Hand-over after the visit to the toy distributor

They want a pocket-money aircraft that can sit on a shop shelf as an ornament: a radio-controlled toy quadcopter that packs away into an egg. It is for children from 8 years, flown indoors in dry rooms. They plan 100,000 a year.

What they ask for:
- Packed, the egg is at most 90 mm across and 140 mm high, and stands upright by itself on a level shelf. The whole aircraft is inside.
- The egg is a character. Its face must be seen both on the shelf and in flight. Their decorator prints it on a smooth skin.
- A child opens and shuts the egg by hand with no more than 20 N, without tools and without loose pieces to fit.
- It stands on its own feet on a hard table, ready to start.
- Flying, it is at most 200 mm across the turning rotors and weighs at most 60 g.
- It hovers for 5.4 minutes (0.09 h) on a charge.
- It flies up to 30 m from their 2.4 GHz transmitter, which we take as it is.
- It runs on one rechargeable 3.7 V lithium-polymer cell, charged outside the aircraft from their USB lead. They will fit whatever connector we choose.
- It survives a flat landing on its feet from 0.5 m.
- It must pass EN 71-1 and EN 62115. They were firm that a rotor held by hair or a finger must not overheat its motor.

Our works has injection moulding, thermoforming, blow moulding, turning, press work, wire forming, die cutting, circuit-board assembly, printing and hand assembly. Suppliers cover small motors, cells, connectors, fasteners, and stock sections in metal and composites.

The designer's answer:

**What has to fit in the egg**

Three demands pull against each other: a 90 mm egg, 5.4 minutes of hover, and feet wide enough to land on. I budget 45 g for the flyer. A tally of the pieces comes nearer 53 g, so I size for that: 0.52 N of weight, or 0.13 N per rotor. A flat fall from 0.5 m brings 0.053 × 9.81 × 0.5 = 0.260 J, or 65 mJ per leg.

Rotors fixed inside a 90 mm egg with 1.2 mm walls could be 87.6 / 2.41 = 36 mm across at most. Ideal hover power rises as diameter falls, so against 53 mm rotors they need 1.47 times the power, and the flight drops to about 3.7 minutes. The rotors must leave the egg.

I use 53 mm propellers on arms hinged 20.5 mm from the centre line, with 43.5 mm from hinge to motor. Level, they span 2 × (20.5 + 43.5 + 26.5) = 181 mm. Plumb, they hang inside the egg.

**Arms that their own rotors lift**

Springs and latches could open the arms, but a child would then hold four sprung arms while packing. Thrust can do the work. An arm with its motor weighs about 4 g and needs at most 0.004 × 9.81 × 43.5 = 1.7 mN m to hold it level. Hover thrust gives 0.13 × 43.5 = 5.7 mN m. The arms are therefore up before the flyer leaves the table.

Each arm root has flats that meet the hinge cover when level and the frame when plumb. At the lower stop, neighbouring blade tips are 3.2 mm apart along each of two square directions, 4.5 mm in all before blade thickness. The blades pass the legs by an estimated 1.2 mm, or 0.8 mm with the pins' play taken up. At that stop the lowest tip is 83.2 − 43.5 − 26.5 = 13.2 mm above the table.

Booms are 2.5 mm square carbon tube. The square section sets the motor upright when it is glued.

**Feet wider than the mouth**

Fixed legs would have to pass the shell's mouth, about 32 mm in radius. The sides of their foot square would then lie at most 32 / 1.41 = 23 mm from the centre. Legs splayed 25.5° put them at 42 mm, so I hinge the legs too. A small torsion spring holds each leg out against a stop on the hinge cover.

The leg is also the landing spring. It is a 1.8 mm carbon rod with 77 mm free. At 7.3 N across the foot it stores the whole 65 mJ, taking 120 GPa for the carbon. It then flexes 18 mm, and the body sinks about 10 mm: 8 mm from the flex and 2 mm because a bent rod is shorter. A blade that hangs upright still clears the table by 13.2 − 10 = 3.2 mm.

That clearance sets the length of the legs, 89.5 mm from pin to foot. On legs of 77.5 mm the blade would hang only 2.4 mm up while the body sank 7.6 mm, and would strike the table. The bowl is 59 mm deep to house the longer legs.

The load at the stop is 7.3 × 89.5 / 6.4 = 102 N. I estimate that a cover in ABS would begin to yield at about this load, so the cover is glass-filled nylon like the leg roots, which is about twice as strong. A 4 mm rim stiffens it and carries the load to the screws.

**Where the egg opens**

A separate lid would hide the face in one state or the other, so the egg's top flies as the canopy. A level rim high enough to clear the booms would leave a canopy only about 35 mm tall. I open the egg on a wave of four lobes instead. The canopy reaches down 56 mm from its tip over the legs, and notches with narrow slots admit the raised booms.

A one-piece lower shell with a 1.2 mm wall would be 38.3 mm in inside radius at the belly but 32.1 mm at its mouth, so no solid core could leave it. Blow moulding would get round that, but could not form the catches and sockets. I mould a bowl and a collar and cement them at the belly.

A slotted holder in the bowl guides the folded legs, which turns the canopy's four pegs towards their sockets. Beads inside the lobes snap 0.35 mm under barbs on the collar.

**Motors and pods**

Each propeller sits directly on a 7 × 17 mm coreless motor:

| | Needed | Motor gives |
|---|---|---|
| Hover | 0.6 mN m | 0.7 mN m lasting |
| Full throttle | 1.1 mN m | 1.2 mN m peak |

These are estimates to be tested. Full thrust is 4 × 0.25 = 1.0 N, about twice the weight. The shaft runs in the motor's own bushes.

A ribbed nylon mount grips the upper can and takes thrust on its end floor. A nylon cap latches into it from below, so the motor can be changed without glue.

**Materials and moulds**

At 100,000 a year every rigid plastic piece is injection moulded. The egg, holder and frame are ABS. Arm roots, pods and propellers are PA6, the hinge cover and leg roots are PA6 with 30% glass, and the feet are TPE. A thermoformed canopy could be light, but it would lack the bosses, pegs and beads. At 0.9 mm the moulded skin weighs about 8 g. The frame and cover are shaped so that steel passes through openings to form their hooks, without slides.

**Cell, board and leads**

Hover takes 3.8 A, or 14 W. A 350 mAh cell lasts 0.35 / 3.8 = 0.092 h. Full throttle takes 6.8 A, against 8.75 A from the cell at 25C and 9 A for the BT2.0 plug. That plug is keyed, serves as the switch, and stands 7.5 mm below the canopy's lowest edge so that fingers reach it.

The cell stands upright in a sleeve under the frame, held by two claws. One 36 mm board on the hinge cover carries controller, gyro, radio and four 5 A motor switches.

Motor leads run under the boom in open clips, round the back of the hinge knuckle, and in a slack loop to keyed plugs. A way behind each hinge lets the plug through, so a motor comes out with its plug on.

**Building it and opening it again**

Arms and legs are built as groups and laid into open pin beds in the frame. The hinge cover latches over them and keeps limbs and springs in place. Then come the board, the motor plugs, the canopy with four screws from below, and the cell. The collar is cemented to the bowl and the holder pushed in.

For service, four screws release the canopy. The cover's latches still hold the hinges.

**Check against the brief**

- Egg size: met, 79 mm across of 90 and 136 mm high of 140.
- Stands upright: met on a level shelf, on a 32.1 mm flat.
- Aircraft inside, no tools or loose pieces: met, with the aircraft's canopy as the egg's top. The child must set the blades roughly upright and gather eight limbs, which takes practice and must be tried with children of 8.
- Face seen packed and flying: met, on the canopy, whose skin is smooth between the arms' slots.
- Opening and shutting within 20 N: to be tested. I estimate 6 to 14 N to open and 4 N to shut.
- Stands ready on a hard table: met. With 13.2 mm under a plumb blade, deep carpet is unsuitable.
- Span: met, 181 mm of 200.
- Mass: met as drawn on the tally, about 53 g of 60; to be weighed, and not yet shown with the hard case and larger cell.
- Hover time: not yet met, and to be tested once changed. The sum gives 5.5 minutes to an empty cell, a thin margin over 5.4, but only 5.2 with the hard case that the cell needs (see the standards below).
- Range of 30 m: to be tested.
- One 3.7 V cell, charged outside: met, as it unclips from the sleeve with its own plug.
- Landing from 0.5 m: to be tested. By the sums an upright blade clears the table by 3.2 mm at full flex, less pin play and give in the cover, which the leg multiplies 14 times at the foot and which must be worked out. The cover bears about twice the load of a flat landing. A fall on one leg doubles that load and can still break the cover or the rod, so both must be sized for it. The cover's latches are stiffer in glass-filled nylon than in ABS and must be tried.
- Held rotor: not yet met, and to be tested once changed. The controller limits each motor to 1.7 A and cuts all four after 0.2 s. A rotor that hair only slows can keep taking 1.7 A, with (1.7 / 0.95)² = 3.2 times the heat of hover, and the controller must cut that too.
- Both standards: not yet met, and to be tested once changed. The cell comes out without a tool, which must be settled with the test house. So must the bare blades, whose tips reach 76 m/s at full throttle and may need guards. A bare pouch can catch fire if a child bends or pierces it, so before release it must get a closed hard case and a wider sleeve. A case with 0.8 mm walls is 1.6 mm longer than the pouch, and the sleeve ends only 1 mm above the hanging motors, so the cell's seat must be laid out again. The case also adds about 2 g. Hover would then take 4.0 A and last 5.2 minutes, which misses 5.4, so a larger cell must be chosen with the case, and the whole kept within 60 g.
- Volume: the processes suit 100,000 a year, but mould cavities and hours of hand assembly are still to be worked out.
- Pocket-money price: not shown. The distributor must name it, and the pieces, moulds and assembly be costed.

The model doesn't yet have the hard case, the larger cell and the wider sleeve.

The closest running clearance is between blades and legs when the throttle is cut and the arms fall with rotors turning. It needs checking on moulded parts.

design.py (build123d, millimetres) builds the pieces and their assembly, and ends with product, the parts list, where each made piece names the folder of its shop programs. Its other words: bodies: what moves as one, the first standing still; joins: how the copies of a body hold; joints: a tree, each at 0 in the pose drawn; holds_by: the pair that keeps a setting, or hand, or load; loose: taken away before the rest moves; lifted: off the floor for this move; stops: copies that meet at the end of a range; springs: their two ends; cables: drawn only; order: each copy with the way it comes from, and how far; show: about six seconds of the product at work; beside: lies by the product; yearly: how many are made in a year; spec: the ratings, loads, sizes and flows of such a product; drives: what moves each axis; balances: it walks, flies, swims or balances. Part 1 of 2:

FILE: design.py
"""Flying Egg: a folding toy quadcopter under the top of an egg, with the egg's lower shell and its leg holder."""
import functools
import math

from build123d import *


DRAFT, SHUT_OFF = 1.0, 3                # the second where steel shuts on steel
QUARTERS = (0, 90, 180, 270)            # lobes and legs; the face is at 270
DIAGONALS = (45, 135, 225, 315)         # notches and arms

# The egg: tangent arcs (radius, slope at the arc's end) up and down from its belly
EGG_R = 39.5
EGG_UP = ((113, 26), (68, 53))          # a nose arc closes it on the axis
EGG_DOWN = ((135, -20), (20, -80))       # a flat closes it
WAVE_Z, WAVE_RISE, WAVE_GAP = 29.3, 8.3, 0.2
PEG_R, PEG_TURN, PEG_D, PEG_END = 34, 15, 2.2, 22      # the pegs end 2 clear of the hanging blades
CANOPY_WALL = 0.9                       # the thinnest that ABS fills
CANOPY_BOSS_D, CANOPY_BOSS_H = 3.4, 16
SLOT_W, SLOT_TOP = 3.4, 43
DIMPLE_D, DIMPLE_DEEP, PIP_D = 4, 0.25, 1.8
SHELL_WALL = 1.2
LIP_H, LIP_T, LIP_PLAY = 4.2, 1.1, 0.08
LIP_TOP_R, LIP_BEVEL_H = 37.4, 0.9        # feet and blade tips slide from the collar's shoulder down this bevel
MOUTH_R, MOUTH_BEVEL = 32.5, 25         # the insides of the collar's peaks lead the propellers in
KEY_W, KEY_TURN, GATE_RELIEF = 2, 292.5, 0.7    # clocks the collar on the bowl and carries its gate
EYE_D, EYE_Z, EYE_PLAY = 4.4, 17, 0.3   # the collar's sockets for the canopy's pegs
TONGUE_W, TONGUE_R, TONGUE_T, TONGUE_H, LEDGE_T = 11, 35.4, 0.9, 2.6, 1.0
# A bead inside each lobe snaps under a barb on its tongue, and the lobe is the spring
BEAD_W, BEAD_H, BEAD_Z, CATCH_W, CATCH_GRIP, CATCH_HOLD, CATCH_LEAD = 6, 0.6, 21.9, 5, 0.35, 30, 25

# Holder
HOLDER_H, HOLDER_T, HOLDER_DISC_D = 18, 1.1, 50.5
CROSS_L, CROSS_W, CROSS_WALL, CROSS_END_H = 65.5, 8.4, 0.9, 7.6
KEEL_R = (7.5, 16)                      # between these the walls slope from the full depth to that of the ends
HUB_D, HUB_H, HUB_WALL = 14, 13, 1.1
NIB_R, NIB_W, NIB_H = 11, 1.2, 0.5
TUBE_R, TUBE_D, TUBE_L, TUBE_BORE, TUBE_CHAMFER = 20, 6.3, 10, 4.2, 0.5
SLOT_LANDS, SLOT_BEVEL_H = (0.3, 0.5), 1.4      # what the slots' lead-in leaves of the end and side walls
POST_Z, POST_W, POST_T, POST_PEG_H, POST_POINT_H, POST_PLAY = -39, 6, 1.0, 3, 3.5, 0.3      # the holder's seats in the bowl
POST_SPRUNG = 0.3                       # the posts stand wider than the tubes, and grip them by their own spring
RAMP_RIBS, RAMP_PITCH, RAMP_T, RAMP_SLOPE, RAMP_PLAY = 4, 2.2, 1.0, 22, 0.05      # lead each foot off the wall into its slot

# Hinges; z counts from the plane of their pins in all pieces of the frame
HINGE_R, HINGE_ABOVE_BELLY = 20.5, 41
PIN_D, PIN_L, PIN_GRIP, PIN_PLAY = 1.5, 8, 0.01, 0.2      # knurled into its root and turning in the frame
ROOT_W, SIDE_PLAY = 5, 0.15
ARM_L = 43.5                            # hinge to motor axis
LEG_L, LEG_SPLAY = 89.5, 25.5           # a hanging blade clears the table when a landing flexes the legs
BOOM_W, BOOM_BORE, GLUE_GAP = 2.5, 1.5, 0.12
BOOM_START, ARM_ROOT_L, WIRE_WAY_W, WIRE_SADDLE_R = 3.2, 8.6, 1.4, 1.6
CLIP_L, CLIP_T, CLIP_GAP, PLUG_WAY_W = 2.2, 0.8, 1.0, 3                       # open clips and ways for the motors' leads
KNUCKLE_R, TOE_L, LEG_BLOCK_L, LEG_ROOT_L, LEG_SOCKET_D, ROD_START = 2.2, 6.4, 6.5, 12.5, 4.6, 6.5
SPRING_ROOM_W, SPRING_ROOM_L, SPRING_WALL_X = 2.5, 5.5, 1.55
SPRING_WIRE, SPRING_R, SPRING_PITCH, SPRING_COILS, SPRING_LEG, SPRING_PRELOAD = 0.3, 1.05, 0.36, 4, 4, 15
ROD_D, FOOT_D, FOOT_TIP_D, FOOT_L, FOOT_NOSE, FOOT_GRIP = 1.8, 3.4, 3.1, 17, 2.6, 0.2

# Frame, hinge cover, board and cell
WALL = 1.0
DECK_Z, DECK_R, SEAT_Z = -5, 23, 0.85
CHEEK_L, CHEEK_W = 6.9, 10
COVER_Z, COVER_R, COVER_WINDOW_R, COVER_RIM_H, COVER_RIM_T, COVER_BAR_W = ROOT_W / 2, 27.3, 16.6, 4, 1.3, 6
BRIDGE_Z, LEAD_NOTCH_R = 4, 22.5
COVER_HOOK_TURN, COVER_HOOK_R, COVER_HOOK_W, COVER_HOOK_H, COVER_HOOK_GRIP = -22.5, 25, 3, 2.0, 0.5
COVER_HOOK_PLAY = 0.4                   # the screws take the landings, and the hooks stay slack
PAD_L, PAD_W = 3, 2
SCREW_D, SCREW_L, SCREW_PILOT, SCREW_CLEAR, SCREW_HEAD_ROOM = 1.7, 10, 1.35, 2.0, 3.9
BOSS_D, BOSS_WEB, CUP_D, CUP_FLOOR, SPIGOT_DEEP = 3.8, 3, 6, 1.2, 0.6
MOUNT_R, MOUNT_TURN = 24, 22.5          # the canopy's screws
DOWELS, DOWEL_D, DOWEL_L = ((22.8, 67.5), (20.5, 247.5)), 1.7, 2.5      # radius and turn; the cover goes on one way only
VENTS, VENT_D = ((4, -10), (-4, -10)), 6
TIE_R, TIE_L, SCREW_COLLAR_H = 15.5, 18, 2.5      # walls and collars that carry a landing from the legs' stops to the screws
BOARD_W, BOARD_CORNER, BOARD_T, BOARD_Z = 36, 8, 0.8, 5.8
BOARD_SCREWS, BOARD_RESTS = ((13.8, 0), (-13.8, 0)), ((8.5, 15.8), (-8.5, 15.8), (8.5, -15.8), (-8.5, -15.8))
BOARD_HOLE_D, BOARD_KEY, BOARD_KEY_D = 2.1, (6.5, 18), 1.6
SOCKET_R, SOCKET_SIZE, PLUG_SIZE = 16.4, (4.3, 4.2, 1.4), (3.5, 2.6, 1.1)     # JST ACH, 2 poles, as plain blocks
PLUG_GRIP = 0.06
FEED_PADS = ((-2.3, 15), (2.3, 15))
CELL_SIZE, CELL_PLAY = (20, 7.5, 37), 0.5                                     # pouch cell 752035 with its protection circuit
CELL_LEAD_X, CELL_LEAD_Z, CELL_NOTCH_W = 5.5, 1.6, 4.4
FOAM_SIZE, FOAM_SQUEEZED = (16, 5, 3), 2
SLEEVE_WALL, SLEEVE_DRAFT, SLEEVE_LIP, SLEEVE_FLARE = 0.9, 0.5, 2, 0.55       # the sleeve reaches past the cell's end
CLAW_L, CLAW_T, CLAW_SLIT, HOOK_H, HOOK_GRIP = 13, 1.5, 1, 3, 0.8
JACK_SIZE, CELL_PLUG_SIZE, CELL_PLUG_IN = (7.2, 4.6, 8), (5.6, 3, 12), 4.5    # BT2.0, 2 poles, as plain blocks
JACK_Y, JACK_BOTTOM, JACK_PLAY, JACK_TONGUE_W, JACK_BARB = 12.5, -20, 0.2, 2.8, 0.35      # the plug stands free below the canopy's rim

# Motor and pod; z counts along the motor from the boom's axis
MOTOR_D, MOTOR_L, MOTOR_Z, MOTOR_GRIP = 7, 17, -14.2, 0.08
NOSE_D, NOSE_H, SHAFT_D, SHAFT_L = 2.5, 0.6, 1, 6
POD_FLOOR, POD_ROUND, WINDOW_X = 0.8, 1.2, (-2.3, 2.5)
MOUNT_D, MOUNT_BOTTOM, MOUNT_SLOTS, MOUNT_GROOVE = 9.6, -4.9, ((-3.3, -1.9), (-0.1, 1.3)), 0.4
CAP_D, CAP_BOTTOM, CAP_TOP, CAP_SLOTS, CAP_SEAT_D = 8.5, -16.8, -10, ((-14.9, -13.7), (-12.4, -11.2)), 5.8
SPINE_W, SPINE_X, SPINE_END, LEAD_WAY_W, LEAD_WAY_X = 2.8, 5.5, -9, 1.4, 4.6
LATCH_T, LATCH_W, LATCH_Z, LATCH_H, BARB, LATCH_PLAY = 0.8, 1.2, -3.65, 1.15, 0.7, 0.2
BOOM_SOCKET_W, BOOM_SOCKET_X, BOOM_END_X, GUSSET = 4.2, 11, 5.3, 3

# Propeller of 53 mm: stations of radius, chord, blade angle and thickness
PROP_Z, PROP_HUB_D, PROP_HUB_BELOW, PROP_HUB_ABOVE, PROP_CONE_H = 9.2, 3.4, 5, 1.3, 0.55
PROP_GRIP, PROP_GRIP_L, PROP_RELIEF = 0.08, 2, 0.04       # the bore grips at its far end and only guides below
BLADE = ((1, 2.1, 26, 1.1), (4, 4.2, 27, 1.0), (8, 6.5, 24, 0.9), (13, 8, 18, 0.85), (18, 8.3, 14, 0.8), (22, 7.5, 11.5, 0.75), (25, 6.2, 10, 0.7), (26.5, 3.8, 9.5, 0.65))
CAMBER = 0.04
LEAD_D, FEED_D = 0.5, 1.5               # AWG 30 and AWG 22

SHELL_AT, SHELL_TURN, SHELL_ASIDE = (-99.5, -25), -17.5, 25
HOLDER_AT, HOLDER_TURN = (10.5, -89.8), 14.7
ROTORS = {"rear left": (45, -1, 0), "rear right": (135, 1, 52), "front right": (225, -1, -17), "front left": (315, 1, 13)}      # place, hand (1: clockwise), blade angle
HANG = dict(zip(DIAGONALS, (10, 13, 8, 12.5)))

STOP_R = HINGE_R - ROOT_W / 2
CELL_BOTTOM = BRIDGE_Z - FOAM_SQUEEZED - CELL_SIZE[2]
JACK_TOP = JACK_BOTTOM + JACK_SIZE[2]
BOOM_L, ROD_L = ARM_L - BOOM_END_X - BOOM_START, LEG_L - ROD_START
VALLEY_Z = WAVE_Z - WAVE_RISE - WAVE_GAP
HOLDER_TOP = POST_Z + TUBE_L
BOARD_TOP = BOARD_Z + BOARD_T
UP, DOWN = (Align.CENTER, Align.CENTER, Align.MIN), (Align.CENTER, Align.CENTER, Align.MAX)


def sin(angle):
    return math.sin(math.radians(angle))


def cos(angle):
    return math.cos(math.radians(angle))


def tan(angle):
    return math.tan(math.radians(angle))


def polar(r, angle):
    return r * cos(angle), r * sin(angle)


def egg_arcs():
    """The egg's outline from its flat to its nose: (centre r, centre z, radius, first slope, last slope)."""
    arcs = []
    for rows in (EGG_DOWN, (*EGG_UP, (None, 90))):
        r, z, slope = EGG_R, 0, 0
        for radius, end in rows:
            radius = radius or r / cos(slope)
            centre = r - radius * cos(slope), z - radius * sin(slope)
            arcs.append((*centre, radius, *sorted((slope, end))))
            r, z, slope = centre[0] + radius * cos(end), centre[1] + radius * sin(end), end
    return sorted(arcs, key=lambda arc: arc[3])


EGG_BOTTOM = egg_arcs()[0][1] + egg_arcs()[0][2] * sin(egg_arcs()[0][3])
EGG_TOP = egg_arcs()[-1][1] + egg_arcs()[-1][2]
HINGE_Z = LEG_L * cos(LEG_SPLAY) + math.hypot(FOOT_NOSE * cos(LEG_SPLAY), FOOT_TIP_D / 2 * sin(LEG_SPLAY))


def egg_r(z, inset):
    """The egg's radius at a height, under a skin of this thickness."""
    return next(r + math.sqrt((radius - inset) ** 2 - (z - centre) ** 2) for r, centre, radius, _, last in egg_arcs() if z <= centre + (radius - inset) * sin(last))


BEAD_R = egg_r(BEAD_Z, CANOPY_WALL) - BEAD_H
CATCH_R, CATCH_Z = BEAD_R + CATCH_GRIP, BEAD_Z + CATCH_GRIP / tan(CATCH_HOLD)


@functools.cache
def egg(inset=0.0):
    """The solid egg, less a skin of this thickness; its belly is at z = 0."""
    with BuildPart() as solid:
        with BuildSketch(Plane.XZ):
            with BuildLine():
                arcs = [CenterArc((r, z), radius - inset, first, last - first) for r, z, radius, first, last in egg_arcs()]
                Polyline(arcs[-1] @ 1, (0, EGG_BOTTOM - 1), ((arcs[0] @ 0).X, EGG_BOTTOM - 1), arcs[0] @ 0)
            make_face()
        revolve(axis=Axis.Z)
        split(bisect_by=Plane.XY.offset(EGG_BOTTOM + inset))
    return solid.part


@functools.cache
def below_wave(lift=0.0):
    """All that lies under the four-lobed line on which the egg opens."""
    def ring(r, z, rise):
        turns = [MOUNT_TURN + 7.5 * k for k in range(48)]
        points = [Vector(*polar(r, turn), z - rise * cos(4 * turn)) for turn in turns]
        return Wire([Edge.make_spline(points, periodic=True, parameters=list(range(49)))])
    z = WAVE_Z + lift
    return Solid.make_loft([ring(12, z, 0), ring(26, z, WAVE_RISE), ring(75, z, WAVE_RISE), ring(75, EGG_BOTTOM, 0)], ruled=True)


def cone(d, height, draft=DRAFT):
    """A drafted round of diameter d at z = 0 that narrows over height, upward or downward."""
    with BuildPart() as solid:
        with BuildSketch():
            Circle(d / 2)
        extrude(amount=height, taper=draft)
    return solid.part


def prism(length, width, height, draft=DRAFT):
    """A drafted block of length by width at z = 0 that narrows over height, upward or downward."""
    less = 2 * abs(height) * tan(draft)
    with BuildPart() as solid:
        with BuildSketch():
            Rectangle(length, width)
        with BuildSketch(Plane.XY.offset(height)):
            Rectangle(length - less, width - less)
        loft(ruled=True)
    return solid.part


def along_wall(outline, width):
    """An outline of (r, z), swept round the egg's axis to this width on either side of +x together."""
    angle = math.degrees(width / outline[0][0])
    with BuildPart() as strip:
        with BuildSketch(Plane.XZ.rotated((0, 0, -angle / 2))):
            Polygon(*outline, align=None)
        revolve(axis=Axis.Z, revolution_arc=angle)
    return strip.part


def eye(width, height):
    """The drafted lug that ties a peg or its socket to the egg's wall."""
    with BuildPart() as lug:
        with BuildSketch(Plane.XY.offset(EYE_Z + height)):
            with Locations((PEG_R + EYE_D / 2, 0)):
                SlotCenterToCenter(EYE_D, width + 2 * height * tan(DRAFT / 2))
        extrude(amount=-height, taper=DRAFT / 2)
    return lug.part


def make_canopy():
    mount_z = HINGE_ABOVE_BELLY + COVER_Z + WALL - SPIGOT_DEEP
    rib_z = HINGE_ABOVE_BELLY + COVER_Z + WALL + COVER_RIM_H + 0.5
    with BuildPart() as inside:
        with PolarLocations(0, 4, PEG_TURN):
            add(eye(PEG_D + 0.1, WAVE_Z - EYE_Z + WAVE_RISE))
        with PolarLocations(MOUNT_R, 4, MOUNT_TURN):                    # screw bosses and their ties
            with Locations((0, 0, mount_z)):
                add(cone(CANOPY_BOSS_D, CANOPY_BOSS_H, -DRAFT / 2))
            with Locations((BOSS_D, 0, rib_z)):
                add(prism(2 * BOSS_D - SCREW_D, CANOPY_WALL, 10, -DRAFT / 2))
        with PolarLocations(0, 4):                                      # beads; the lobes spring off the core
            add(along_wall([(BEAD_R, BEAD_Z), (BEAD_R, BEAD_Z - 0.15), (BEAD_R + 1.5, BEAD_Z - 1.65), (BEAD_R + 1.5, BEAD_Z + 1.5 / tan(CATCH_HOLD))], BEAD_W))
        add(egg(CANOPY_WALL / 2), mode=Mode.INTERSECT)
    with BuildPart() as pilots:                                         # cored out to the wall, so that the skin doesn't sink
        with PolarLocations(MOUNT_R, 4, MOUNT_TURN):
            with Locations((0, 0, mount_z)):
                add(cone(SCREW_PILOT + 0.1, CANOPY_BOSS_H, DRAFT / 2))
        add(egg(CANOPY_WALL + 0.1), mode=Mode.INTERSECT)
    with BuildPart() as canopy:
        add(egg())
        add(egg(CANOPY_WALL), mode=Mode.SUBTRACT)
        add(inside.part)
        add(below_wave(), mode=Mode.SUBTRACT)
        with PolarLocations(PEG_R, 4, PEG_TURN):
            with Locations((0, 0, PEG_END)):
                add(peg())
        with PolarLocations(EGG_R - 8, 4, DIAGONALS[0]):                # slots for the raised booms
            with Locations((0, 0, SLOT_TOP - 10)):
                add(prism(8, SLOT_W + 20 * tan(DRAFT), 10), mode=Mode.SUBTRACT)
        add(pilots.part, mode=Mode.SUBTRACT)
        with BuildSketch(Plane.XY.offset(EGG_TOP - DIMPLE_DEEP)):       # the dimple round the gate
            Circle(DIMPLE_D / 2)
            Circle(PIP_D / 2, mode=Mode.SUBTRACT)
        extrude(amount=1, mode=Mode.SUBTRACT)
    return canopy.part


def peg():
    with BuildPart() as pin:
        add(cone(PEG_D - 0.1, WAVE_Z - PEG_END, -DRAFT / 2))
        chamfer(pin.edges().sort_by(Axis.Z)[0], 0.4)
    return pin.part


def mouth_bevel():
    """The funnel that bevels the insides of the collar's peaks."""
    with BuildPart() as funnel:
        with Locations((0, 0, WAVE_Z + WAVE_RISE - WAVE_GAP)):
            Cone(MOUTH_R - 3 * tan(MOUTH_BEVEL), MOUTH_R + 3 * tan(MOUTH_BEVEL), 6)
    return funnel.part


def catch_window():
    """The window in a ledge, under the barb of its tongue"""
    low = VALLEY_Z - 2 * LEDGE_T
    return along_wall([(TONGUE_R, CATCH_Z), (TONGUE_R, low), (egg_r(low, SHELL_WALL) - 0.1, low), (egg_r(VALLEY_Z, SHELL_WALL) - 0.05, VALLEY_Z), (CATCH_R, CATCH_Z)], CATCH_W)


def make_shell_collar():
    inner, foot, top = TONGUE_R - TONGUE_T, VALLEY_Z - LEDGE_T, VALLEY_Z + TONGUE_H
    with BuildPart() as room:                                           # a shoulder covers the top of the bowl's lip
        with Locations((0, 0, LIP_H + WAVE_GAP)):
            add(cone(2 * (LIP_TOP_R - 0.1), WAVE_Z + WAVE_RISE))
            Cylinder(EGG_R, 2 * LIP_H, align=DOWN)
        add(egg(SHELL_WALL), mode=Mode.INTERSECT)
    with BuildPart() as inside:
        with PolarLocations(0, 4, PEG_TURN):
            add(eye(EYE_D, WAVE_Z - EYE_Z))
        with PolarLocations(0, 4):                                      # ledges that carry the tongues
            add(along_wall([(inner + 0.4, foot), (EGG_R, foot), (EGG_R, top), (inner + 0.4, top)], TONGUE_W))
        with PolarLocations(EGG_R - SHELL_WALL, 1, KEY_TURN):           # key rib that dies into the wall
            add(prism(2 * LIP_T, KEY_W - 0.3, EYE_Z, -DRAFT / 2))
        add(egg(SHELL_WALL / 2), mode=Mode.INTERSECT)
    with BuildPart() as collar:
        add(egg())
        add(room.part, mode=Mode.SUBTRACT)
        split(bisect_by=Plane.XY)
        Cone(EGG_R - SHELL_WALL + 0.25, EGG_R - SHELL_WALL - 0.25, 0.8, align=UP, mode=Mode.SUBTRACT)      # lead-in for the lip
        add(inside.part)
        add(below_wave(-WAVE_GAP), mode=Mode.INTERSECT)
        add(mouth_bevel(), mode=Mode.SUBTRACT)
        with PolarLocations(0, 4):                                      # tongues that stand behind the canopy's lobes, and their barbs
            add(along_wall([(inner + 0.4, foot), (TONGUE_R, foot), (TONGUE_R, top), (inner + 0.05, top), (inner, foot + 0.6)], TONGUE_W))
            add(catch_window(), mode=Mode.SUBTRACT)
            add(along_wall([(TONGUE_R, CATCH_Z - (CATCH_R - TONGUE_R) / tan(CATCH_HOLD)), (CATCH_R, CATCH_Z), (CATCH_R - (top - CATCH_Z) * tan(CATCH_LEAD), top), (TONGUE_R, top)], CATCH_W))
        with PolarLocations(PEG_R, 4, PEG_TURN):
            with Locations((0, 0, EYE_Z + SHELL_WALL)):
                add(cone(PEG_D + EYE_PLAY - 0.1, WAVE_Z - EYE_Z, -DRAFT / 2), mode=Mode.SUBTRACT)
    return collar.part


def post_peg():
    """One blade of the pointed cross that stands in a tube of the holder"""
    with BuildPart() as blade:
        for z, width in ((0, TUBE_BORE - POST_PLAY), (POST_PEG_H, TUBE_BORE - POST_PLAY - 0.1), (POST_PEG_H + POST_POINT_H, POST_T)):
            with BuildSketch(Plane.XY.offset(z)):
                Rectangle(width, POST_T - 2 * z * tan(DRAFT / 2))
        loft(ruled=True)
    return blade.part


def ramp():
    """Ribs that take a foot from the wall to the end of the holder's slot"""
    face, knee, rise = CROSS_L / 2 + RAMP_PLAY, HOLDER_TOP + 2, 12
    with BuildPart() as ribs:
        with Locations((EGG_R - 4, 0, knee - rise)), GridLocations(0, RAMP_PITCH, 1, RAMP_RIBS):
            add(prism(8, RAMP_T + 4 * rise * tan(DRAFT / 2), 2 * rise, DRAFT / 2))
        with BuildSketch(Plane.XZ):
            Polygon((face - rise * tan(DRAFT), knee - rise), (EGG_R, knee - rise), (EGG_R, knee + rise), (face + rise * tan(RAMP_SLOPE), knee + rise), (face, knee), align=None)
        extrude(amount=CROSS_W, both=True, mode=Mode.INTERSECT)
    return ribs.part


def make_shell_bowl():
    lip_r = EGG_R - SHELL_WALL - LIP_PLAY
    bore_r, post_h = lip_r - LIP_T - 0.1, POST_Z - EGG_BOTTOM
    with BuildPart() as room:
        with BuildSketch(Plane.XZ):
            Polygon((0, EGG_BOTTOM), (bore_r + EGG_BOTTOM * tan(DRAFT), EGG_BOTTOM), (bore_r, LIP_H - LIP_BEVEL_H), (LIP_TOP_R, LIP_H), (0, LIP_H), align=None)
        revolve(axis=Axis.Z)
        add(egg(SHELL_WALL), mode=Mode.INTERSECT)
    with BuildPart() as ribs:                                           # crossed ribs that seat the holder, and the feet's ramps
        with PolarLocations(TUBE_R + POST_SPRUNG, 4, DIAGONALS[0]):
            with Locations((0, 0, POST_Z)), Locations(Rot(0, 0, 0), Rot(0, 0, 90)):
                add(prism(POST_W, POST_T, -post_h, -DRAFT / 2))
                add(post_peg())
        with PolarLocations(0, 4):
            add(ramp())
        add(egg(SHELL_WALL / 2), mode=Mode.INTERSECT)
    with BuildPart() as bowl:
        add(egg())
        split(bisect_by=Plane.XY, keep=Keep.BOTTOM)
        with BuildSketch(Plane.XZ):                                     # the lip that the collar is cemented on
            Polygon((0, 0), (lip_r, 0), (lip_r - LIP_H * tan(DRAFT), LIP_H), (0, LIP_H), align=None)
        revolve(axis=Axis.Z)
        add(room.part, mode=Mode.SUBTRACT)
        add(ribs.part)
        with PolarLocations(EGG_R - SHELL_WALL - LIP_T, 1, KEY_TURN):   # notch for the collar's key
            with Locations((0, 0, -GATE_RELIEF)):
                add(prism(2 * LIP_T, KEY_W, 2 * LIP_H, -DRAFT), mode=Mode.SUBTRACT)
    return bowl.part


def holder_slots():
    """The crossed slots, open above and below, that guide the folded legs and so turn the canopy's pegs to their sockets."""
    with BuildPart() as slot:
        for depth, (end, side) in ((0, SLOT_LANDS), (SLOT_BEVEL_H, (CROSS_WALL, CROSS_WALL)), (HOLDER_H, (CROSS_WALL, CROSS_WALL))):
            with BuildSketch(Plane.XY.offset(HOLDER_H - depth)):
                Rectangle(CROSS_L - 2 * (end + depth * tan(DRAFT)), CROSS_W - 2 * (side + depth * tan(DRAFT)))
        loft(ruled=True)
    with BuildPart() as slots:
        with PolarLocations(0, 2, 0, 180):
            add(slot.part)
        with PolarLocations(NIB_R, 4):                                  # nibs on the slots' walls
            with GridLocations(0, CROSS_W - 2 * CROSS_WALL + 1, 1, 2):
                add(prism(NIB_W + 0.2, 2 * NIB_H + 1.3, HOLDER_H, DRAFT / 2), mode=Mode.SUBTRACT)
    return slots.part


def holder_bores():
    with BuildPart() as bores:
        with PolarLocations(TUBE_R, 4, DIAGONALS[0]):
            with Locations((0, 0, HOLDER_H - TUBE_L)):
                add(cone(TUBE_BORE - 0.1, TUBE_L, -DRAFT / 2))
            with Locations((0, 0, HOLDER_H)):
                Cone(TUBE_BORE / 2 - TUBE_CHAMFER, TUBE_BORE / 2 + TUBE_CHAMFER, 2 * TUBE_CHAMFER, align=DOWN)
    return bores.part


@functools.cache
def holder_channel():
    """One bar of the cross, solid."""
    end_z = HOLDER_H - CROSS_END_H
    with BuildPart() as channel:
        with Locations((0, 0, HOLDER_H)):
            add(prism(CROSS_L, CROSS_W, -HOLDER_H))
        with BuildSketch(Plane.XZ):                                     # the walls deepen toward the hub
            Polygon((KEEL_R[0], 0), (CROSS_L, 0), (CROSS_L, end_z), (KEEL_R[1], end_z), align=None)
            mirror(about=Plane.YZ)
        extrude(amount=CROSS_W, both=True, mode=Mode.SUBTRACT)
    return channel.part


def make_holder():
    with BuildPart() as hub:                                            # low walls across the slots, which tie the four quarters
        add(cone(HUB_D, HUB_H, DRAFT / 2))
        add(cone(HUB_D - 2 * HUB_WALL, HUB_H, -DRAFT / 2), mode=Mode.SUBTRACT)
        add(holder_channel(), mode=Mode.INTERSECT)
    with BuildPart() as holder:
        with Locations((0, 0, HOLDER_H)):
            Cylinder(HOLDER_DISC_D / 2, HOLDER_T, align=DOWN)
            with PolarLocations(TUBE_R, 4, DIAGONALS[0]):
                add(cone(TUBE_D, -TUBE_L))
        with PolarLocations(0, 2, 0, 180):
            add(holder_channel())
        add(holder_slots(), mode=Mode.SUBTRACT)
        add(holder_bores(), mode=Mode.SUBTRACT)
        with Locations((0, 0, HOLDER_H - TUBE_L)), PolarLocations(TUBE_R, 4, DIAGONALS[0]):      # lead-ins for the bowl's posts
            Cone(TUBE_BORE / 2 + TUBE_CHAMFER - 0.1, TUBE_BORE / 2 - TUBE_CHAMFER - 0.1, 2 * TUBE_CHAMFER, align=UP, mode=Mode.SUBTRACT)
        with PolarLocations(0, 2, 0, 180):
            add(hub.part)
    return holder.part


def cell_room():
    """The inside of the cell's sleeve, from the hooks up through the deck."""
    with BuildPart() as room:
        with Locations((0, 0, CELL_BOTTOM)):
            add(prism(CELL_SIZE[0] + CELL_PLAY, CELL_SIZE[1] + CELL_PLAY, -CELL_BOTTOM, -SLEEVE_DRAFT))
    return room.part


def sleeve():
    """Walls all round the cell. The lower part of each narrow wall is a claw"""
    mouth, foot = CELL_BOTTOM - SLEEVE_LIP, CELL_BOTTOM - HOOK_H
    x, y = (CELL_SIZE[0] + CELL_PLAY) / 2, (CELL_SIZE[1] + CELL_PLAY) / 2
    hook = [(x + 0.4, foot), (CELL_SIZE[0] / 2 - HOOK_GRIP, CELL_BOTTOM - 0.4), (CELL_SIZE[0] / 2 - HOOK_GRIP, CELL_BOTTOM)]
    flare = [(y + 2 * SLEEVE_WALL, foot), (y + 2 * SLEEVE_WALL, mouth), (y + SLEEVE_FLARE, mouth), (y, CELL_BOTTOM), (y - CLAW_SLIT / 2, CELL_BOTTOM), (y - CLAW_SLIT / 2, foot)]
    with BuildPart() as walls:
        with Locations((0, 0, foot)):
            add(prism(2 * (x + CLAW_T), 2 * (y + SLEEVE_WALL), DECK_Z - foot, -SLEEVE_DRAFT))
        with BuildSketch(Plane.XZ):                                     # the hooks and their lead-ins
            Polygon(*hook, *[(-u, z) for u, z in reversed(hook)], align=None)
        extrude(amount=y - CLAW_SLIT / 2, both=True, mode=Mode.SUBTRACT)
        with BuildSketch(Plane.YZ):                                     # the flared mouth
            Polygon(*flare, align=None)
            mirror(about=Plane.YZ)
        extrude(amount=2 * x, both=True, mode=Mode.SUBTRACT)
        with Locations((0, 0, foot)):
            with GridLocations(0, 2 * y - CLAW_SLIT - 0.3, 1, 2):       # slits beside the claws
                add(prism(4 * x, CLAW_SLIT + 0.3, HOOK_H + CLAW_L, SLEEVE_DRAFT), mode=Mode.SUBTRACT)
            with Locations((CELL_LEAD_X, y + 1)):                       # notch for the cell's leads
                add(prism(CELL_NOTCH_W, 3, HOOK_H + CELL_LEAD_Z + FEED_D), mode=Mode.SUBTRACT)
    return walls.part


def jack_room():
    """The chute down which the cell's socket goes to its seat."""
    with BuildPart() as room:
        with Locations((0, JACK_Y, JACK_BOTTOM)):
            add(prism(JACK_SIZE[0] + JACK_PLAY, JACK_SIZE[1] + JACK_PLAY, -JACK_BOTTOM, -SLEEVE_DRAFT))
    return room.part


def jack_slot():
    """The open side of that chute, in which its tongue hangs."""
    with BuildPart() as slot:
        with Locations((0, JACK_Y + JACK_SIZE[1] / 2 + WALL, JACK_BOTTOM - WALL)):
            add(prism(JACK_TONGUE_W + 2 * CLAW_SLIT + 0.3, 2 * (WALL + JACK_BARB + 0.15), DECK_Z - JACK_BOTTOM + WALL, SLEEVE_DRAFT))
    return slot.part


def jack_chute():
    """Holds the cell's socket between two ledges and a barb"""
    side, catch = JACK_Y + JACK_SIZE[1] / 2, JACK_TOP + 0.1
    back = side + JACK_PLAY / 2 + (DECK_Z - JACK_BOTTOM) * tan(SLEEVE_DRAFT)
    with BuildPart() as chute:
        with Locations((0, JACK_Y, JACK_BOTTOM - WALL)):
            add(prism(JACK_SIZE[0] + JACK_PLAY + 2 * SLEEVE_WALL, JACK_SIZE[1] + JACK_PLAY + 2 * SLEEVE_WALL, DECK_Z - JACK_BOTTOM + WALL, -SLEEVE_DRAFT))
            Box(CELL_PLUG_SIZE[0] + 2 * JACK_PLAY, JACK_SIZE[1] + JACK_PLAY, WALL, align=UP, mode=Mode.SUBTRACT)
        add(jack_room(), mode=Mode.SUBTRACT)
        add(jack_slot(), mode=Mode.SUBTRACT)
        with BuildSketch(Plane.YZ):
            Polygon((back, DECK_Z), (back - 0.05, catch + 1.8), (side - JACK_BARB, catch + 0.4), (side - JACK_BARB, catch), (back + SLEEVE_WALL - 0.1, catch), (back + SLEEVE_WALL, DECK_Z), align=None)
        extrude(amount=JACK_TONGUE_W / 2, both=True)
    return chute.part


def head_rooms():
    with BuildPart() as rooms:
        with PolarLocations(MOUNT_R, 4, MOUNT_TURN):
            with Locations((0, 0, SEAT_Z - CUP_FLOOR)):
                add(cone(SCREW_HEAD_ROOM, DECK_Z + CUP_FLOOR - SEAT_Z, -DRAFT))
    return rooms.part


def make_frame():
    """Deck with eight hinge forks, and under it the sleeve for the cell and the seat of its socket"""
    height, dowels = SEAT_Z - DECK_Z, [polar(*dowel) for dowel in DOWELS]
    with BuildPart() as frame:
        with BuildSketch(Plane.XY.offset(DECK_Z)):
            RegularPolygon(DECK_R, 8, major_radius=False, rotation=22.5)
        extrude(amount=height, taper=DRAFT)
        with BuildSketch(Plane.XY.offset(SEAT_Z)):
            RegularPolygon(DECK_R - WALL, 8, major_radius=False, rotation=22.5)
        extrude(amount=WALL - height, taper=DRAFT, mode=Mode.SUBTRACT)
        with Locations((0, 0, DECK_Z)):
            with PolarLocations(DECK_R - CHEEK_L / 2 - 0.2, 8):
                add(prism(CHEEK_L - 0.4, CHEEK_W + 0.2, height))
            with PolarLocations(TIE_R, 4, DIAGONALS[0]):
                add(prism(WALL + 0.1, TIE_L, height, DRAFT / 2))
                with Locations((WALL / 2, 0)):                          # the arms' forks grow out of these walls
                    add(prism(WALL, CHEEK_W + 0.2, height))
            with PolarLocations(DECK_R - CHEEK_L, 2):                   # webs from the board's bosses to the forks behind them
                add(prism(BOSS_WEB, BOSS_WEB, height))
            with PolarLocations(MOUNT_R, 4, MOUNT_TURN):
                add(cone(CUP_D + 0.2, height))
            with Locations(*BOARD_SCREWS, *dowels):
                add(cone(BOSS_D + 0.2, height))
            with PolarLocations(COVER_HOOK_R - 0.6, 2, COVER_HOOK_TURN):        # lugs for the cover's hooks
                add(prism(1.2, COVER_HOOK_W, height))
            with PolarLocations(STOP_R + 4, 8):                         # notches; their floors are the inner stops
                add(prism(8, ROOT_W + 2 * SIDE_PLAY, height, -DRAFT), mode=Mode.SUBTRACT)
            with PolarLocations(TIE_R + WALL / 2 + 2.15, 4, DIAGONALS[0]):      # ways behind the arms, through which a motor's plug passes
                add(prism(4, PLUG_WAY_W, height, -DRAFT), mode=Mode.SUBTRACT)
        add(sleeve())
        add(cell_room(), mode=Mode.SUBTRACT)
        add(jack_room(), mode=Mode.SUBTRACT)
        add(jack_chute())
        with BuildSketch(Plane.XZ, mode=Mode.PRIVATE) as groove:        # beds of the pins
            with Locations((HINGE_R, SEAT_Z)):
                SlotCenterToCenter(2 * SEAT_Z, PIN_D + PIN_PLAY, rotation=90)
        with PolarLocations(0, 8):
            add(extrude(groove.sketch, amount=PIN_L / 2 + 0.3, both=True, mode=Mode.PRIVATE), mode=Mode.SUBTRACT)
        add(head_rooms(), mode=Mode.SUBTRACT)
        with Locations((0, 0, SEAT_Z)):
            with PolarLocations(MOUNT_R, 4, MOUNT_TURN):
                Hole(SCREW_CLEAR / 2, CUP_FLOOR + 0.1)
            with Locations(*BOARD_SCREWS):
                add(cone(SCREW_PILOT + 0.1, -height, DRAFT / 2), mode=Mode.SUBTRACT)
            with Locations(*dowels):
                add(cone(DOWEL_D + 0.2, WALL - height, DRAFT / 2), mode=Mode.SUBTRACT)
        with Locations((0, 0, DECK_Z)), Locations(*VENTS):
            Cylinder(VENT_D / 2, WALL, align=UP, mode=Mode.SUBTRACT)
    return frame.part


def cover_hook_windows():
    """The windows over the barbs of the cover's hooks."""
    catch, top = DECK_Z - COVER_HOOK_PLAY, COVER_Z + WALL
    face = COVER_HOOK_R + 0.2
    with BuildPart() as window:
        with BuildSketch(Plane.XZ):
            Polygon((COVER_HOOK_R - COVER_HOOK_GRIP, catch), (face, catch), (face + (top - catch) * tan(DRAFT / 2), top), (face - 1.2, top), align=None)
        extrude(amount=COVER_HOOK_W, both=True)
        with Locations((COVER_HOOK_R, 0, catch)):
            add(prism(6, COVER_HOOK_W, top - catch, -SHUT_OFF), mode=Mode.INTERSECT)
    with BuildPart() as windows:
        with PolarLocations(0, 2, COVER_HOOK_TURN):
            add(window.part)
    return windows.part


def cover_hook():
    """Latches under the frame's deck, so that limbs and springs stay in when the screws are out"""
    catch, barb, face = DECK_Z - COVER_HOOK_PLAY, COVER_HOOK_R - COVER_HOOK_GRIP, COVER_HOOK_R + 0.2
    foot = catch - COVER_HOOK_H
    with BuildPart() as hook:
        with BuildSketch(Plane.XZ):
            Polygon((barb, COVER_Z), (barb, catch - 0.3), (face + 0.2, foot), (face + WALL, foot), (face + WALL + (COVER_Z - foot) * tan(DRAFT / 2), COVER_Z), align=None)
        extrude(amount=COVER_HOOK_W, both=True)
        with Locations((COVER_HOOK_R, 0, foot)):
            add(prism(6, COVER_HOOK_W - 0.25, COVER_Z - foot, -SHUT_OFF), mode=Mode.INTERSECT)
    return hook.part


def make_hinge_cover():
    """Holds the pins down, stops the arms level and the legs splayed, and carries the board and the cell's pad"""
    top, span, dowels = COVER_Z + WALL, BOARD_SCREWS[0][0], [polar(*dowel) for dowel in DOWELS]
    with BuildPart() as cover:
        with BuildSketch(Plane.XY.offset(COVER_Z)):
            Circle(COVER_R)
            Circle(COVER_WINDOW_R, mode=Mode.SUBTRACT)
            with PolarLocations(COVER_WINDOW_R, 2):
                Rectangle(2 * (COVER_WINDOW_R - span + BOSS_D / 2), COVER_BAR_W)
            with PolarLocations(LEAD_NOTCH_R / 2, 4, DIAGONALS[0]):     # notches into which the motors' leads are laid
                Rectangle(LEAD_NOTCH_R, PLUG_WAY_W, mode=Mode.SUBTRACT)
        extrude(amount=WALL)
        with BuildSketch(Plane.XZ):                                     # the bridge over the cell
            with Locations((0, top)):
                Rectangle(2 * span, BRIDGE_Z + WALL - top, align=(Align.CENTER, Align.MIN))
                Rectangle(2 * span - BOSS_D, BRIDGE_Z - top, align=(Align.CENTER, Align.MIN), mode=Mode.SUBTRACT)
        extrude(amount=COVER_BAR_W / 2, both=True)
        with BuildSketch(Plane.XZ):                                     # the rim carries the stops' loads to the screws
            with Locations((COVER_R, top)):
                Trapezoid(COVER_RIM_T, COVER_RIM_H, 90 - DRAFT, align=(Align.MAX, Align.MIN))
        revolve(axis=Axis.Z)
        with BuildSketch(Plane.XY.offset(SEAT_Z)):                      # pads on the pins and on the frame's bosses
            with PolarLocations(HINGE_R, 8):
                with GridLocations(0, CHEEK_W - PAD_W - 0.4, 1, 2):
                    Rectangle(PAD_L, PAD_W)
            with PolarLocations(MOUNT_R, 4, MOUNT_TURN):
                Circle(CUP_D / 2)
            with Locations(*BOARD_SCREWS, *dowels):
                Circle(BOSS_D / 2 - 0.1)
        extrude(amount=COVER_Z - SEAT_Z)
        with Locations((0, 0, SEAT_Z)), Locations(*dowels):
            add(cone(DOWEL_D, -DOWEL_L))
        chamfer(cover.edges().group_by(Axis.Z)[0], 0.3)
        with PolarLocations(0, 2, COVER_HOOK_TURN):
            add(cover_hook())
        add(cover_hook_windows(), mode=Mode.SUBTRACT)
        with Locations((0, 0, top)):
            with Locations(*BOARD_SCREWS):
                Cylinder(BOSS_D / 2 - 0.1, BOARD_Z - top, align=UP)
            with Locations(*BOARD_RESTS):
                Cylinder(0.8, BOARD_Z - top, align=UP)
            with Locations(BOARD_KEY):
                add(cone(BOARD_KEY_D + 0.05, BOARD_TOP - top + 0.4, DRAFT / 2))
            with PolarLocations(MOUNT_R, 4, MOUNT_TURN):
                add(cone(CUP_D, SCREW_COLLAR_H))
        with Locations((0, 0, top + SCREW_COLLAR_H)), PolarLocations(MOUNT_R, 4, MOUNT_TURN):
            CounterBoreHole(SCREW_CLEAR / 2, CANOPY_BOSS_D / 2 + 0.15, SPIGOT_DEEP + SCREW_COLLAR_H)
            CounterSinkHole(CANOPY_BOSS_D / 2 + 0.15, CANOPY_BOSS_D / 2 + 0.45, 1, 90)
        with Locations((0, 0, BOARD_Z)), Locations(*BOARD_SCREWS):
            Hole(SCREW_CLEAR / 2)
    return cover.part


def make_arm_root():
    """Knuckle of an arm, along x from its pin. It turns clear of frame and cover, and only the block's flats meet the stops"""
    half = ROOT_W / 2
    with BuildPart() as root:
        with BuildSketch(Plane.XZ):
            Circle(KNUCKLE_R)
            Polygon((0, -KNUCKLE_R), (BOOM_START, -half), (ARM_ROOT_L, -half), (ARM_ROOT_L, half), (BOOM_START, half), (0, KNUCKLE_R), align=None)
            Circle((PIN_D - PIN_GRIP) / 2, mode=Mode.SUBTRACT)
        extrude(amount=half, both=True)
        with BuildSketch(Plane.YZ.offset(BOOM_START)):
            Rectangle(BOOM_W + GLUE_GAP, BOOM_W + GLUE_GAP)
        extrude(amount=ARM_ROOT_L, mode=Mode.SUBTRACT)
        chamfer(root.faces().sort_by(Axis.X)[-1].inner_wires()[0].edges(), 0.3)
        chamfer(root.faces().sort_by(Axis.Y)[-1].inner_wires()[0].edges(), 0.3)
        with BuildSketch(Plane.XZ):                                     # the leads run round the back of the knuckle in an open groove
            Polygon((BOOM_START, -half), (0, -WIRE_SADDLE_R), (0, WIRE_SADDLE_R), (BOOM_START, half), (-half, half), (-half, -half), align=None)
            Circle(WIRE_SADDLE_R + 0.05, mode=Mode.SUBTRACT)
        extrude(amount=WIRE_WAY_W / 2, both=True, mode=Mode.SUBTRACT)
        with Locations((ARM_ROOT_L - CLIP_L / 2, 0, -half)), GridLocations(0, CLIP_GAP + CLIP_T, 1, 2):      # and wedge between two ribs
            Box(CLIP_L, CLIP_T, CLIP_GAP, align=DOWN)
    return root.part


def make_boom():
    with BuildPart() as boom:
        with BuildSketch(Plane.YZ):
            Rectangle(BOOM_W, BOOM_W)
            Circle(BOOM_BORE / 2, mode=Mode.SUBTRACT)
        extrude(amount=BOOM_L)
    return boom.part


def windows(slots):
    """Slots through both sides of a motor's cage, drafted from the middle."""
    with BuildPart() as cutters:
        for low, high in slots:
            with Locations((sum(WINDOW_X) / 2, 0, (low + high) / 2)), Locations(Rot(90, 0, 0), Rot(-90, 0, 0)):
                add(prism(WINDOW_X[1] - WINDOW_X[0], high - low - 0.1, MOUNT_D / 2 + 1, -DRAFT))
    return cutters.part


def mount_bore():
    """The seat of the motor's upper half, the hole for its nose and the way of the cap's tongue."""
    r, top = (MOTOR_D - MOTOR_GRIP) / 2, MOTOR_Z + MOTOR_L
    with BuildPart() as bore:
        with BuildSketch(Plane.XZ):
            Polygon((0, MOUNT_BOTTOM), (r + 0.35, MOUNT_BOTTOM), (r, MOUNT_BOTTOM + 0.35), (r, top), (NOSE_D / 2 + 0.2, top),
                    (NOSE_D / 2 + 0.2, top + POD_FLOOR), (0, top + POD_FLOOR), align=None)
        revolve(axis=Axis.Z)
        with Locations((-SPINE_X / 2, 0, MOUNT_BOTTOM)):
            add(prism(SPINE_X + LATCH_PLAY, LATCH_W + 0.3, LATCH_Z + LATCH_H + LATCH_PLAY - MOUNT_BOTTOM, DRAFT / 2))
    return bore.part


def mount_socket():
    with BuildPart() as socket:
        with BuildSketch(Plane.YZ.offset(-BOOM_SOCKET_X)):
            Rectangle(BOOM_W + GLUE_GAP, BOOM_W + GLUE_GAP)
        extrude(amount=BOOM_SOCKET_X - BOOM_END_X)
        with BuildSketch(Plane.YZ.offset(-BOOM_SOCKET_X)):
            Rectangle(BOOM_W + GLUE_GAP + 0.6, BOOM_W + GLUE_GAP + 0.6)
        extrude(amount=0.3, taper=45)
    return socket.part


def make_motor_mount():
    """Ribbed cage over the motor's upper half, with the socket for the boom."""
    r, top, half = MOUNT_D / 2, MOTOR_Z + MOTOR_L + POD_FLOOR, BOOM_SOCKET_W / 2
    with BuildPart() as mount:
        with BuildSketch(Plane.XZ) as outline:
            Polygon((0, MOUNT_BOTTOM), (r, MOUNT_BOTTOM), (r, top), (0, top), align=None)
            fillet(outline.vertices().group_by(Axis.Y)[-1].sort_by(Axis.X)[-1], POD_ROUND)
            for low, high in MOUNT_SLOTS:                               # grooves between the ribs
                with Locations((r - MOUNT_GROOVE, low - 0.1)):
                    Rectangle(1, high - low + 0.2, align=(Align.MIN, Align.MIN), mode=Mode.SUBTRACT)
        revolve(axis=Axis.Z)
        add(windows(MOUNT_SLOTS), mode=Mode.SUBTRACT)
        with BuildSketch(Plane.XZ):                                     # gusset
            Polygon((-3, MOUNT_BOTTOM), (-SPINE_X - 1, MOUNT_BOTTOM), (-SPINE_X - GUSSET, -half), (-3, -half), align=None)
        extrude(amount=SPINE_W / 2, both=True)
        with Locations((-BOOM_SOCKET_X, 0, 0)):
            Box(BOOM_SOCKET_X - 3, BOOM_SOCKET_W, BOOM_SOCKET_W, align=(Align.MIN, Align.CENTER, Align.CENTER))
        with BuildSketch(Plane.YZ.offset(-BOOM_SOCKET_X)):              # hook that takes the leads from the side
            with Locations((half, -half)):
                Rectangle(half + CLIP_T / 2, CLIP_GAP + CLIP_T, align=(Align.MAX, Align.MAX))
                Rectangle(half - CLIP_T / 2, CLIP_GAP, align=(Align.MAX, Align.MAX), mode=Mode.SUBTRACT)
        extrude(amount=CLIP_L * 2 / 3)
        with BuildSketch(Plane.XZ):                                     # window for the cap's barb
            with Locations((-SPINE_X, LATCH_Z - LATCH_PLAY)):
                Rectangle(BARB + LATCH_PLAY, LATCH_H + 2 * LATCH_PLAY, align=(Align.MAX, Align.MIN))
        extrude(amount=SPINE_W / 2, both=True, mode=Mode.SUBTRACT)
        add(mount_bore(), mode=Mode.SUBTRACT)
        add(mount_socket(), mode=Mode.SUBTRACT)
    return mount.part


def cap_bore():
    """The seat of the motor's brush end, the room in which its leads turn, and their channel."""
    r, floor = (MOTOR_D - MOTOR_GRIP) / 2, CAP_BOTTOM + POD_FLOOR
    with BuildPart() as bore:
        with BuildSketch(Plane.XZ):
            Polygon((0, floor), (CAP_SEAT_D / 2, floor), (CAP_SEAT_D / 2, MOTOR_Z), (r, MOTOR_Z), (r, CAP_TOP - 0.3), (r + 0.3, CAP_TOP),
                    (r + 0.3, SPINE_END), (0, SPINE_END), align=None)
        revolve(axis=Axis.Z)
        with Locations((-LEAD_WAY_X / 2, 0, floor)):
            add(prism(LEAD_WAY_X - 0.1, LEAD_WAY_W - 0.1, SPINE_END - floor, -DRAFT / 2))
    return bore.part


def make_motor_cap():
    """Ribbed cup over the motor's brush end; its spine covers the leads and latches in the mount, which makes the motor captive."""
    shoulder = MOUNT_BOTTOM - LATCH_PLAY
    with BuildPart() as cap:
        with Locations((0, 0, CAP_BOTTOM)):
            Cylinder(CAP_D / 2, CAP_TOP - CAP_BOTTOM, align=UP)
        fillet(cap.edges().sort_by(Axis.Z)[0], POD_ROUND)
        add(windows(CAP_SLOTS), mode=Mode.SUBTRACT)
        with BuildSketch(Plane.XZ) as spine:
            Polygon((-2.6, CAP_BOTTOM), (-SPINE_X, CAP_BOTTOM), (-SPINE_X, SPINE_END), (-2.6, SPINE_END), align=None)
            fillet(spine.vertices().group_by(Axis.Y)[0].sort_by(Axis.X)[0], POD_ROUND)
        extrude(amount=SPINE_W / 2, both=True)
        add(cap_bore(), mode=Mode.SUBTRACT)
        with Locations((-SPINE_X, 0, SPINE_END)):
            Box(LATCH_T, SPINE_W, shoulder - SPINE_END, align=(Align.MIN, Align.CENTER, Align.MIN))
        with BuildSketch(Plane.XZ):                                     # tongue and barb
            Polygon((-SPINE_X, shoulder), (LATCH_T - SPINE_X, shoulder), (LATCH_T - SPINE_X, LATCH_Z + LATCH_H), (-SPINE_X, LATCH_Z + LATCH_H),
                    (-SPINE_X - BARB, LATCH_Z), (-SPINE_X, LATCH_Z), align=None)
        extrude(amount=LATCH_W / 2, both=True)
    return cap.part


def blade_section(r, chord, angle, thick, hand):
    """A cambered section across x at r, its leading edge raised; hand 1 turns clockwise seen from above."""
    points = []
    for turn in range(-90, 270, 30):
        u = chord / 2 * cos(turn)
        v = thick / 2 * math.copysign(abs(sin(turn)) ** 0.7, sin(turn)) * (1 + 0.15 * cos(turn)) + CAMBER * chord * sin(turn) ** 2
        points.append(Vector(r, -hand * (u * cos(angle) - v * sin(angle)), u * sin(angle) + v * cos(angle)))
    return Face(Wire([Edge.make_spline(points, periodic=True, parameters=list(range(13)))]))


def propeller(hand):
    r, deep = PROP_HUB_D / 2, MOTOR_Z + MOTOR_L + SHAFT_L - PROP_Z + PROP_HUB_BELOW
    with BuildPart() as blade:
        loft([blade_section(*station, hand) for station in BLADE])
    with BuildPart() as prop:
        with BuildSketch(Plane.XZ):                                     # the hub's flat cone slides past the collar's peaks
            Polygon((0, -PROP_HUB_BELOW), (r - 0.4, -PROP_HUB_BELOW), (r, -1.2), (r, PROP_HUB_ABOVE - PROP_CONE_H), (r - 1, PROP_HUB_ABOVE), (0, PROP_HUB_ABOVE), align=None)
        revolve(axis=Axis.Z)
        with PolarLocations(0, 2):
            add(blade.part)
        with Locations(Pos(0, 0, -PROP_HUB_BELOW) * Rot(180, 0, 0)):
            Hole((SHAFT_D - PROP_GRIP) / 2, deep)
            CounterSinkHole((SHAFT_D + PROP_RELIEF) / 2, SHAFT_D / 2 + 0.25, deep - PROP_GRIP_L, 90)
    return prop.part


def make_propeller_cw():
    return propeller(1)


def make_propeller_ccw():
    return propeller(-1)


def spring_room():
    with BuildPart() as room:
        with Locations((SPRING_WALL_X, 0, -SPRING_ROOM_L)):
            Box(2 * ROOT_W, SPRING_ROOM_W, 2 * SPRING_ROOM_L, align=(Align.MAX, Align.CENTER, Align.MIN))
    return room.part


def make_leg_root():
    """Knuckle of a leg, along -z from its pin, with the toe that is its outer stop"""
    half = ROOT_W / 2
    on_stop = lambda out: (half * sin(LEG_SPLAY) + out * cos(LEG_SPLAY), half * cos(LEG_SPLAY) - out * sin(LEG_SPLAY))
    with BuildPart() as root:
        with BuildSketch(Plane.XZ):
            Circle(KNUCKLE_R)
            Polygon((-KNUCKLE_R, 0), (-half, -half), (-half, -LEG_BLOCK_L), (half, -LEG_BLOCK_L), (half, -half - 1),
                    (on_stop(TOE_L)[0], on_stop(TOE_L)[1] - 0.8), on_stop(TOE_L), on_stop(TOE_L - 1.5), polar(KNUCKLE_R, 90 - LEG_SPLAY), align=None)
            Circle((PIN_D - PIN_GRIP) / 2, mode=Mode.SUBTRACT)
        extrude(amount=half, both=True)
        chamfer(root.faces().sort_by(Axis.Y)[-1].inner_wires()[0].edges(), 0.3)
        with Locations((0, 0, -LEG_BLOCK_L)):
            add(cone(LEG_SOCKET_D, LEG_BLOCK_L - LEG_ROOT_L))
        add(spring_room(), mode=Mode.SUBTRACT)
        with Locations(Pos(0, 0, -LEG_ROOT_L) * Rot(180, 0, 0)):
            CounterSinkHole((ROD_D + GLUE_GAP) / 2, ROD_D / 2 + 0.33, LEG_ROOT_L - ROD_START, 90)
    return root.part


def make_leg_rod():
    with BuildPart() as rod:
        Cylinder(ROD_D / 2, ROD_L, align=DOWN)
    return rod.part


def make_foot():
    r = FOOT_TIP_D / 2
    with BuildPart() as foot:
        with BuildSketch(Plane.XZ):
            with BuildLine():
                EllipticalCenterArc((0, 0), FOOT_NOSE, r, 0, arc_size=90, rotation=-90)
                Polyline((r, 0), (FOOT_D / 2, FOOT_L), (ROD_D / 2 + 0.2, FOOT_L), ((ROD_D - FOOT_GRIP) / 2, FOOT_L - 0.4), ((ROD_D - FOOT_GRIP) / 2, 0), (0, 0), (0, -FOOT_NOSE))
            make_face()
        revolve(axis=Axis.Z)
    return foot.part

def tip_angle(reach):
    """How far a spring leg leans from a face this far from the pin when its tip lies on it."""
    return math.degrees(math.asin((reach - SPRING_WIRE / 2) / math.hypot(SPRING_LEG, SPRING_R)) - math.atan2(SPRING_R, SPRING_LEG))


SPRING_LEANS = tip_angle(COVER_Z), tip_angle(SPRING_WALL_X)
SPRING_WRAP = 360 * SPRING_COILS + 90 - LEG_SPLAY - sum(SPRING_LEANS)
SPRING_W = SPRING_PITCH * SPRING_WRAP / 360


def make_leg_spring():
    """Torsion spring about z, with one leg for the hinge cover and one for the leg's root"""
    with BuildPart() as spring:
        with BuildLine() as wire:
            coil = Helix(SPRING_PITCH, SPRING_W, SPRING_R, center=(0, 0, -SPRING_W / 2))
            first = Line(coil @ 0 - (coil % 0) * SPRING_LEG, coil @ 0)
            Line(coil @ 1, coil @ 1 + (coil % 1) * SPRING_LEG)
        with BuildSketch(Plane(first @ 0, z_dir=first % 0)):
            Circle(SPRING_WIRE / 2)
        sweep(path=wire.line)
    return spring.part


def make_flight_board():
    """Receiver, gyro and four motor switches"""
    with BuildPart() as board:
        with BuildSketch() as outline:
            Rectangle(BOARD_W, BOARD_W)
            chamfer(outline.vertices(), BOARD_CORNER)
            with Locations(*BOARD_SCREWS):
                Circle(BOARD_HOLE_D / 2, mode=Mode.SUBTRACT)
            with Locations(BOARD_KEY):
                Circle(BOARD_KEY_D / 2 + 0.2, mode=Mode.SUBTRACT)
        extrude(amount=BOARD_T)
    return board.part


def make_cell_pad():
    """Foam between the cell and the hinge cover"""
    with BuildPart() as pad:
        with BuildSketch():
            RectangleRounded(*FOAM_SIZE[:2], 1)
        extrude(amount=FOAM_SIZE[2])
    return pad.part


def make_motor():
    """Can, magnet and brush cap of a coreless motor."""
    r, shaft = MOTOR_D / 2, SHAFT_D / 2 + 0.02
    with BuildPart() as can:
        with BuildSketch(Plane.XZ):
            Polygon((0, 0), (r - 0.3, 0), (r, 0.3), (r, MOTOR_L - 0.3), (r - 0.3, MOTOR_L), (NOSE_D / 2, MOTOR_L), (NOSE_D / 2, MOTOR_L + NOSE_H), (shaft, MOTOR_L + NOSE_H),
                    (shaft, 4.2), (2.5, 4.2), (2.5, MOTOR_L - 1), (r - 0.35, MOTOR_L - 1), (r - 0.35, 2.5), (1, 2.5), (1, 1), (0, 1), align=None)
        revolve(axis=Axis.Z)
    return can.part


def make_motor_rotor():
    """Shaft, commutator and bell winding of that motor. The knurl that bites into the propeller is drawn plain"""
    top = MOTOR_L + SHAFT_L
    with BuildPart() as rotor:
        with BuildSketch(Plane.XZ):
            Polygon((0, 1.05), (0.8, 1.05), (0.8, 3), (3, 3), (3, MOTOR_L - 1.5), (2.65, MOTOR_L - 1.5), (2.65, 4.1), (SHAFT_D / 2, 4.1),
                    (SHAFT_D / 2, top - 0.15), (SHAFT_D / 2 - 0.15, top), (0, top), align=None)
        revolve(axis=Axis.Z)
    return rotor.part


def make_cell():
    with BuildPart() as cell:
        Box(*CELL_SIZE, align=UP)
        fillet(cell.edges().group_by(Axis.Z)[-1] + cell.edges().filter_by(Axis.Z), 1.5)
    return cell.part


def make_cell_socket():
    with BuildPart() as socket:
        Box(*JACK_SIZE, align=UP)
        Box(CELL_PLUG_SIZE[0] - PLUG_GRIP, CELL_PLUG_SIZE[1] - PLUG_GRIP, CELL_PLUG_IN, align=UP, mode=Mode.SUBTRACT)
        with Locations((0, CELL_PLUG_SIZE[1] / 2)):
            Box(1.2, 0.8, CELL_PLUG_IN, align=UP, mode=Mode.SUBTRACT)
    return socket.part


def make_cell_plug():
    with BuildPart() as plug:
        Box(*CELL_PLUG_SIZE, align=DOWN)
        with Locations((0, CELL_PLUG_SIZE[1] / 2)):                     # key
            Box(1, 0.7, CELL_PLUG_SIZE[2], align=DOWN)
        with Locations(*[(0, 0, z - CELL_PLUG_SIZE[2]) for z in (0, 2, 4)]):     # grip
            Box(CELL_PLUG_SIZE[0] + 0.8, CELL_PLUG_SIZE[1], 1, align=UP)
    return plug.part


def make_motor_socket():
    with BuildPart() as socket:
        Box(*SOCKET_SIZE, align=UP)
        with Locations((SOCKET_SIZE[0] / 2, 0, SOCKET_SIZE[2])):
            Box(PLUG_SIZE[0], PLUG_SIZE[1] - PLUG_GRIP, PLUG_SIZE[2], align=(Align.MAX, Align.CENTER, Align.MAX), mode=Mode.SUBTRACT)
    return socket.part


def make_motor_plug():
    with BuildPart() as plug:
        Box(*PLUG_SIZE, align=(Align.MAX, Align.CENTER, Align.MAX))
    return plug.part


def make_pin():
    """The straight knurl between its two journals is drawn plain"""
    with BuildPart() as pin:
        Cylinder(PIN_D / 2, PIN_L, align=UP)
        chamfer(pin.edges().filter_by(GeomType.CIRCLE), PIN_D / 10)
    return pin.part


def make_screw():
    head_r, head_h = 1.6, 1.4
    with BuildPart() as screw:
        with BuildSketch(Plane.XZ):
            Polygon((0, -SCREW_L), (0.15, -SCREW_L), (SCREW_D / 2, 1.36 - SCREW_L), (SCREW_D / 2, 0), (head_r, 0), (head_r, 0.8), (1.1, head_h), (0, head_h), align=None)
        revolve(axis=Axis.Z)
        with Locations((0, 0, head_h)), Locations(Rot(0, 0, 0), Rot(0, 0, 90)):
            Box(1.7, 0.4, 0.8, align=DOWN, mode=Mode.SUBTRACT)
    return screw.part


# Places
FRAME = Pos(0, 0, HINGE_Z)
SHELL = Pos(*SHELL_AT, -EGG_BOTTOM) * Rot(0, 0, SHELL_TURN)


def hinge(turn):
    return FRAME * Rot(0, 0, turn) * Pos(HINGE_R, 0, 0)


def arm(turn):
    return hinge(turn) * Rot(0, 90 - HANG[turn], 0)


def pod(turn):
    return arm(turn) * Pos(ARM_L, 0, 0)


def leg(turn):
    return hinge(turn) * Rot(0, -LEG_SPLAY, 0)


def socket(turn):
    return FRAME * Rot(0, 0, turn) * Pos(SOCKET_R, 0, BOARD_TOP)


def rotors(hand):
    return [turn for turn, its_hand, _ in ROTORS.values() if its_hand == hand]


def prop(name):
    turn, _, stopped = ROTORS[name]
    return pod(turn) * Pos(0, 0, PROP_Z) * Rot(0, 0, stopped)
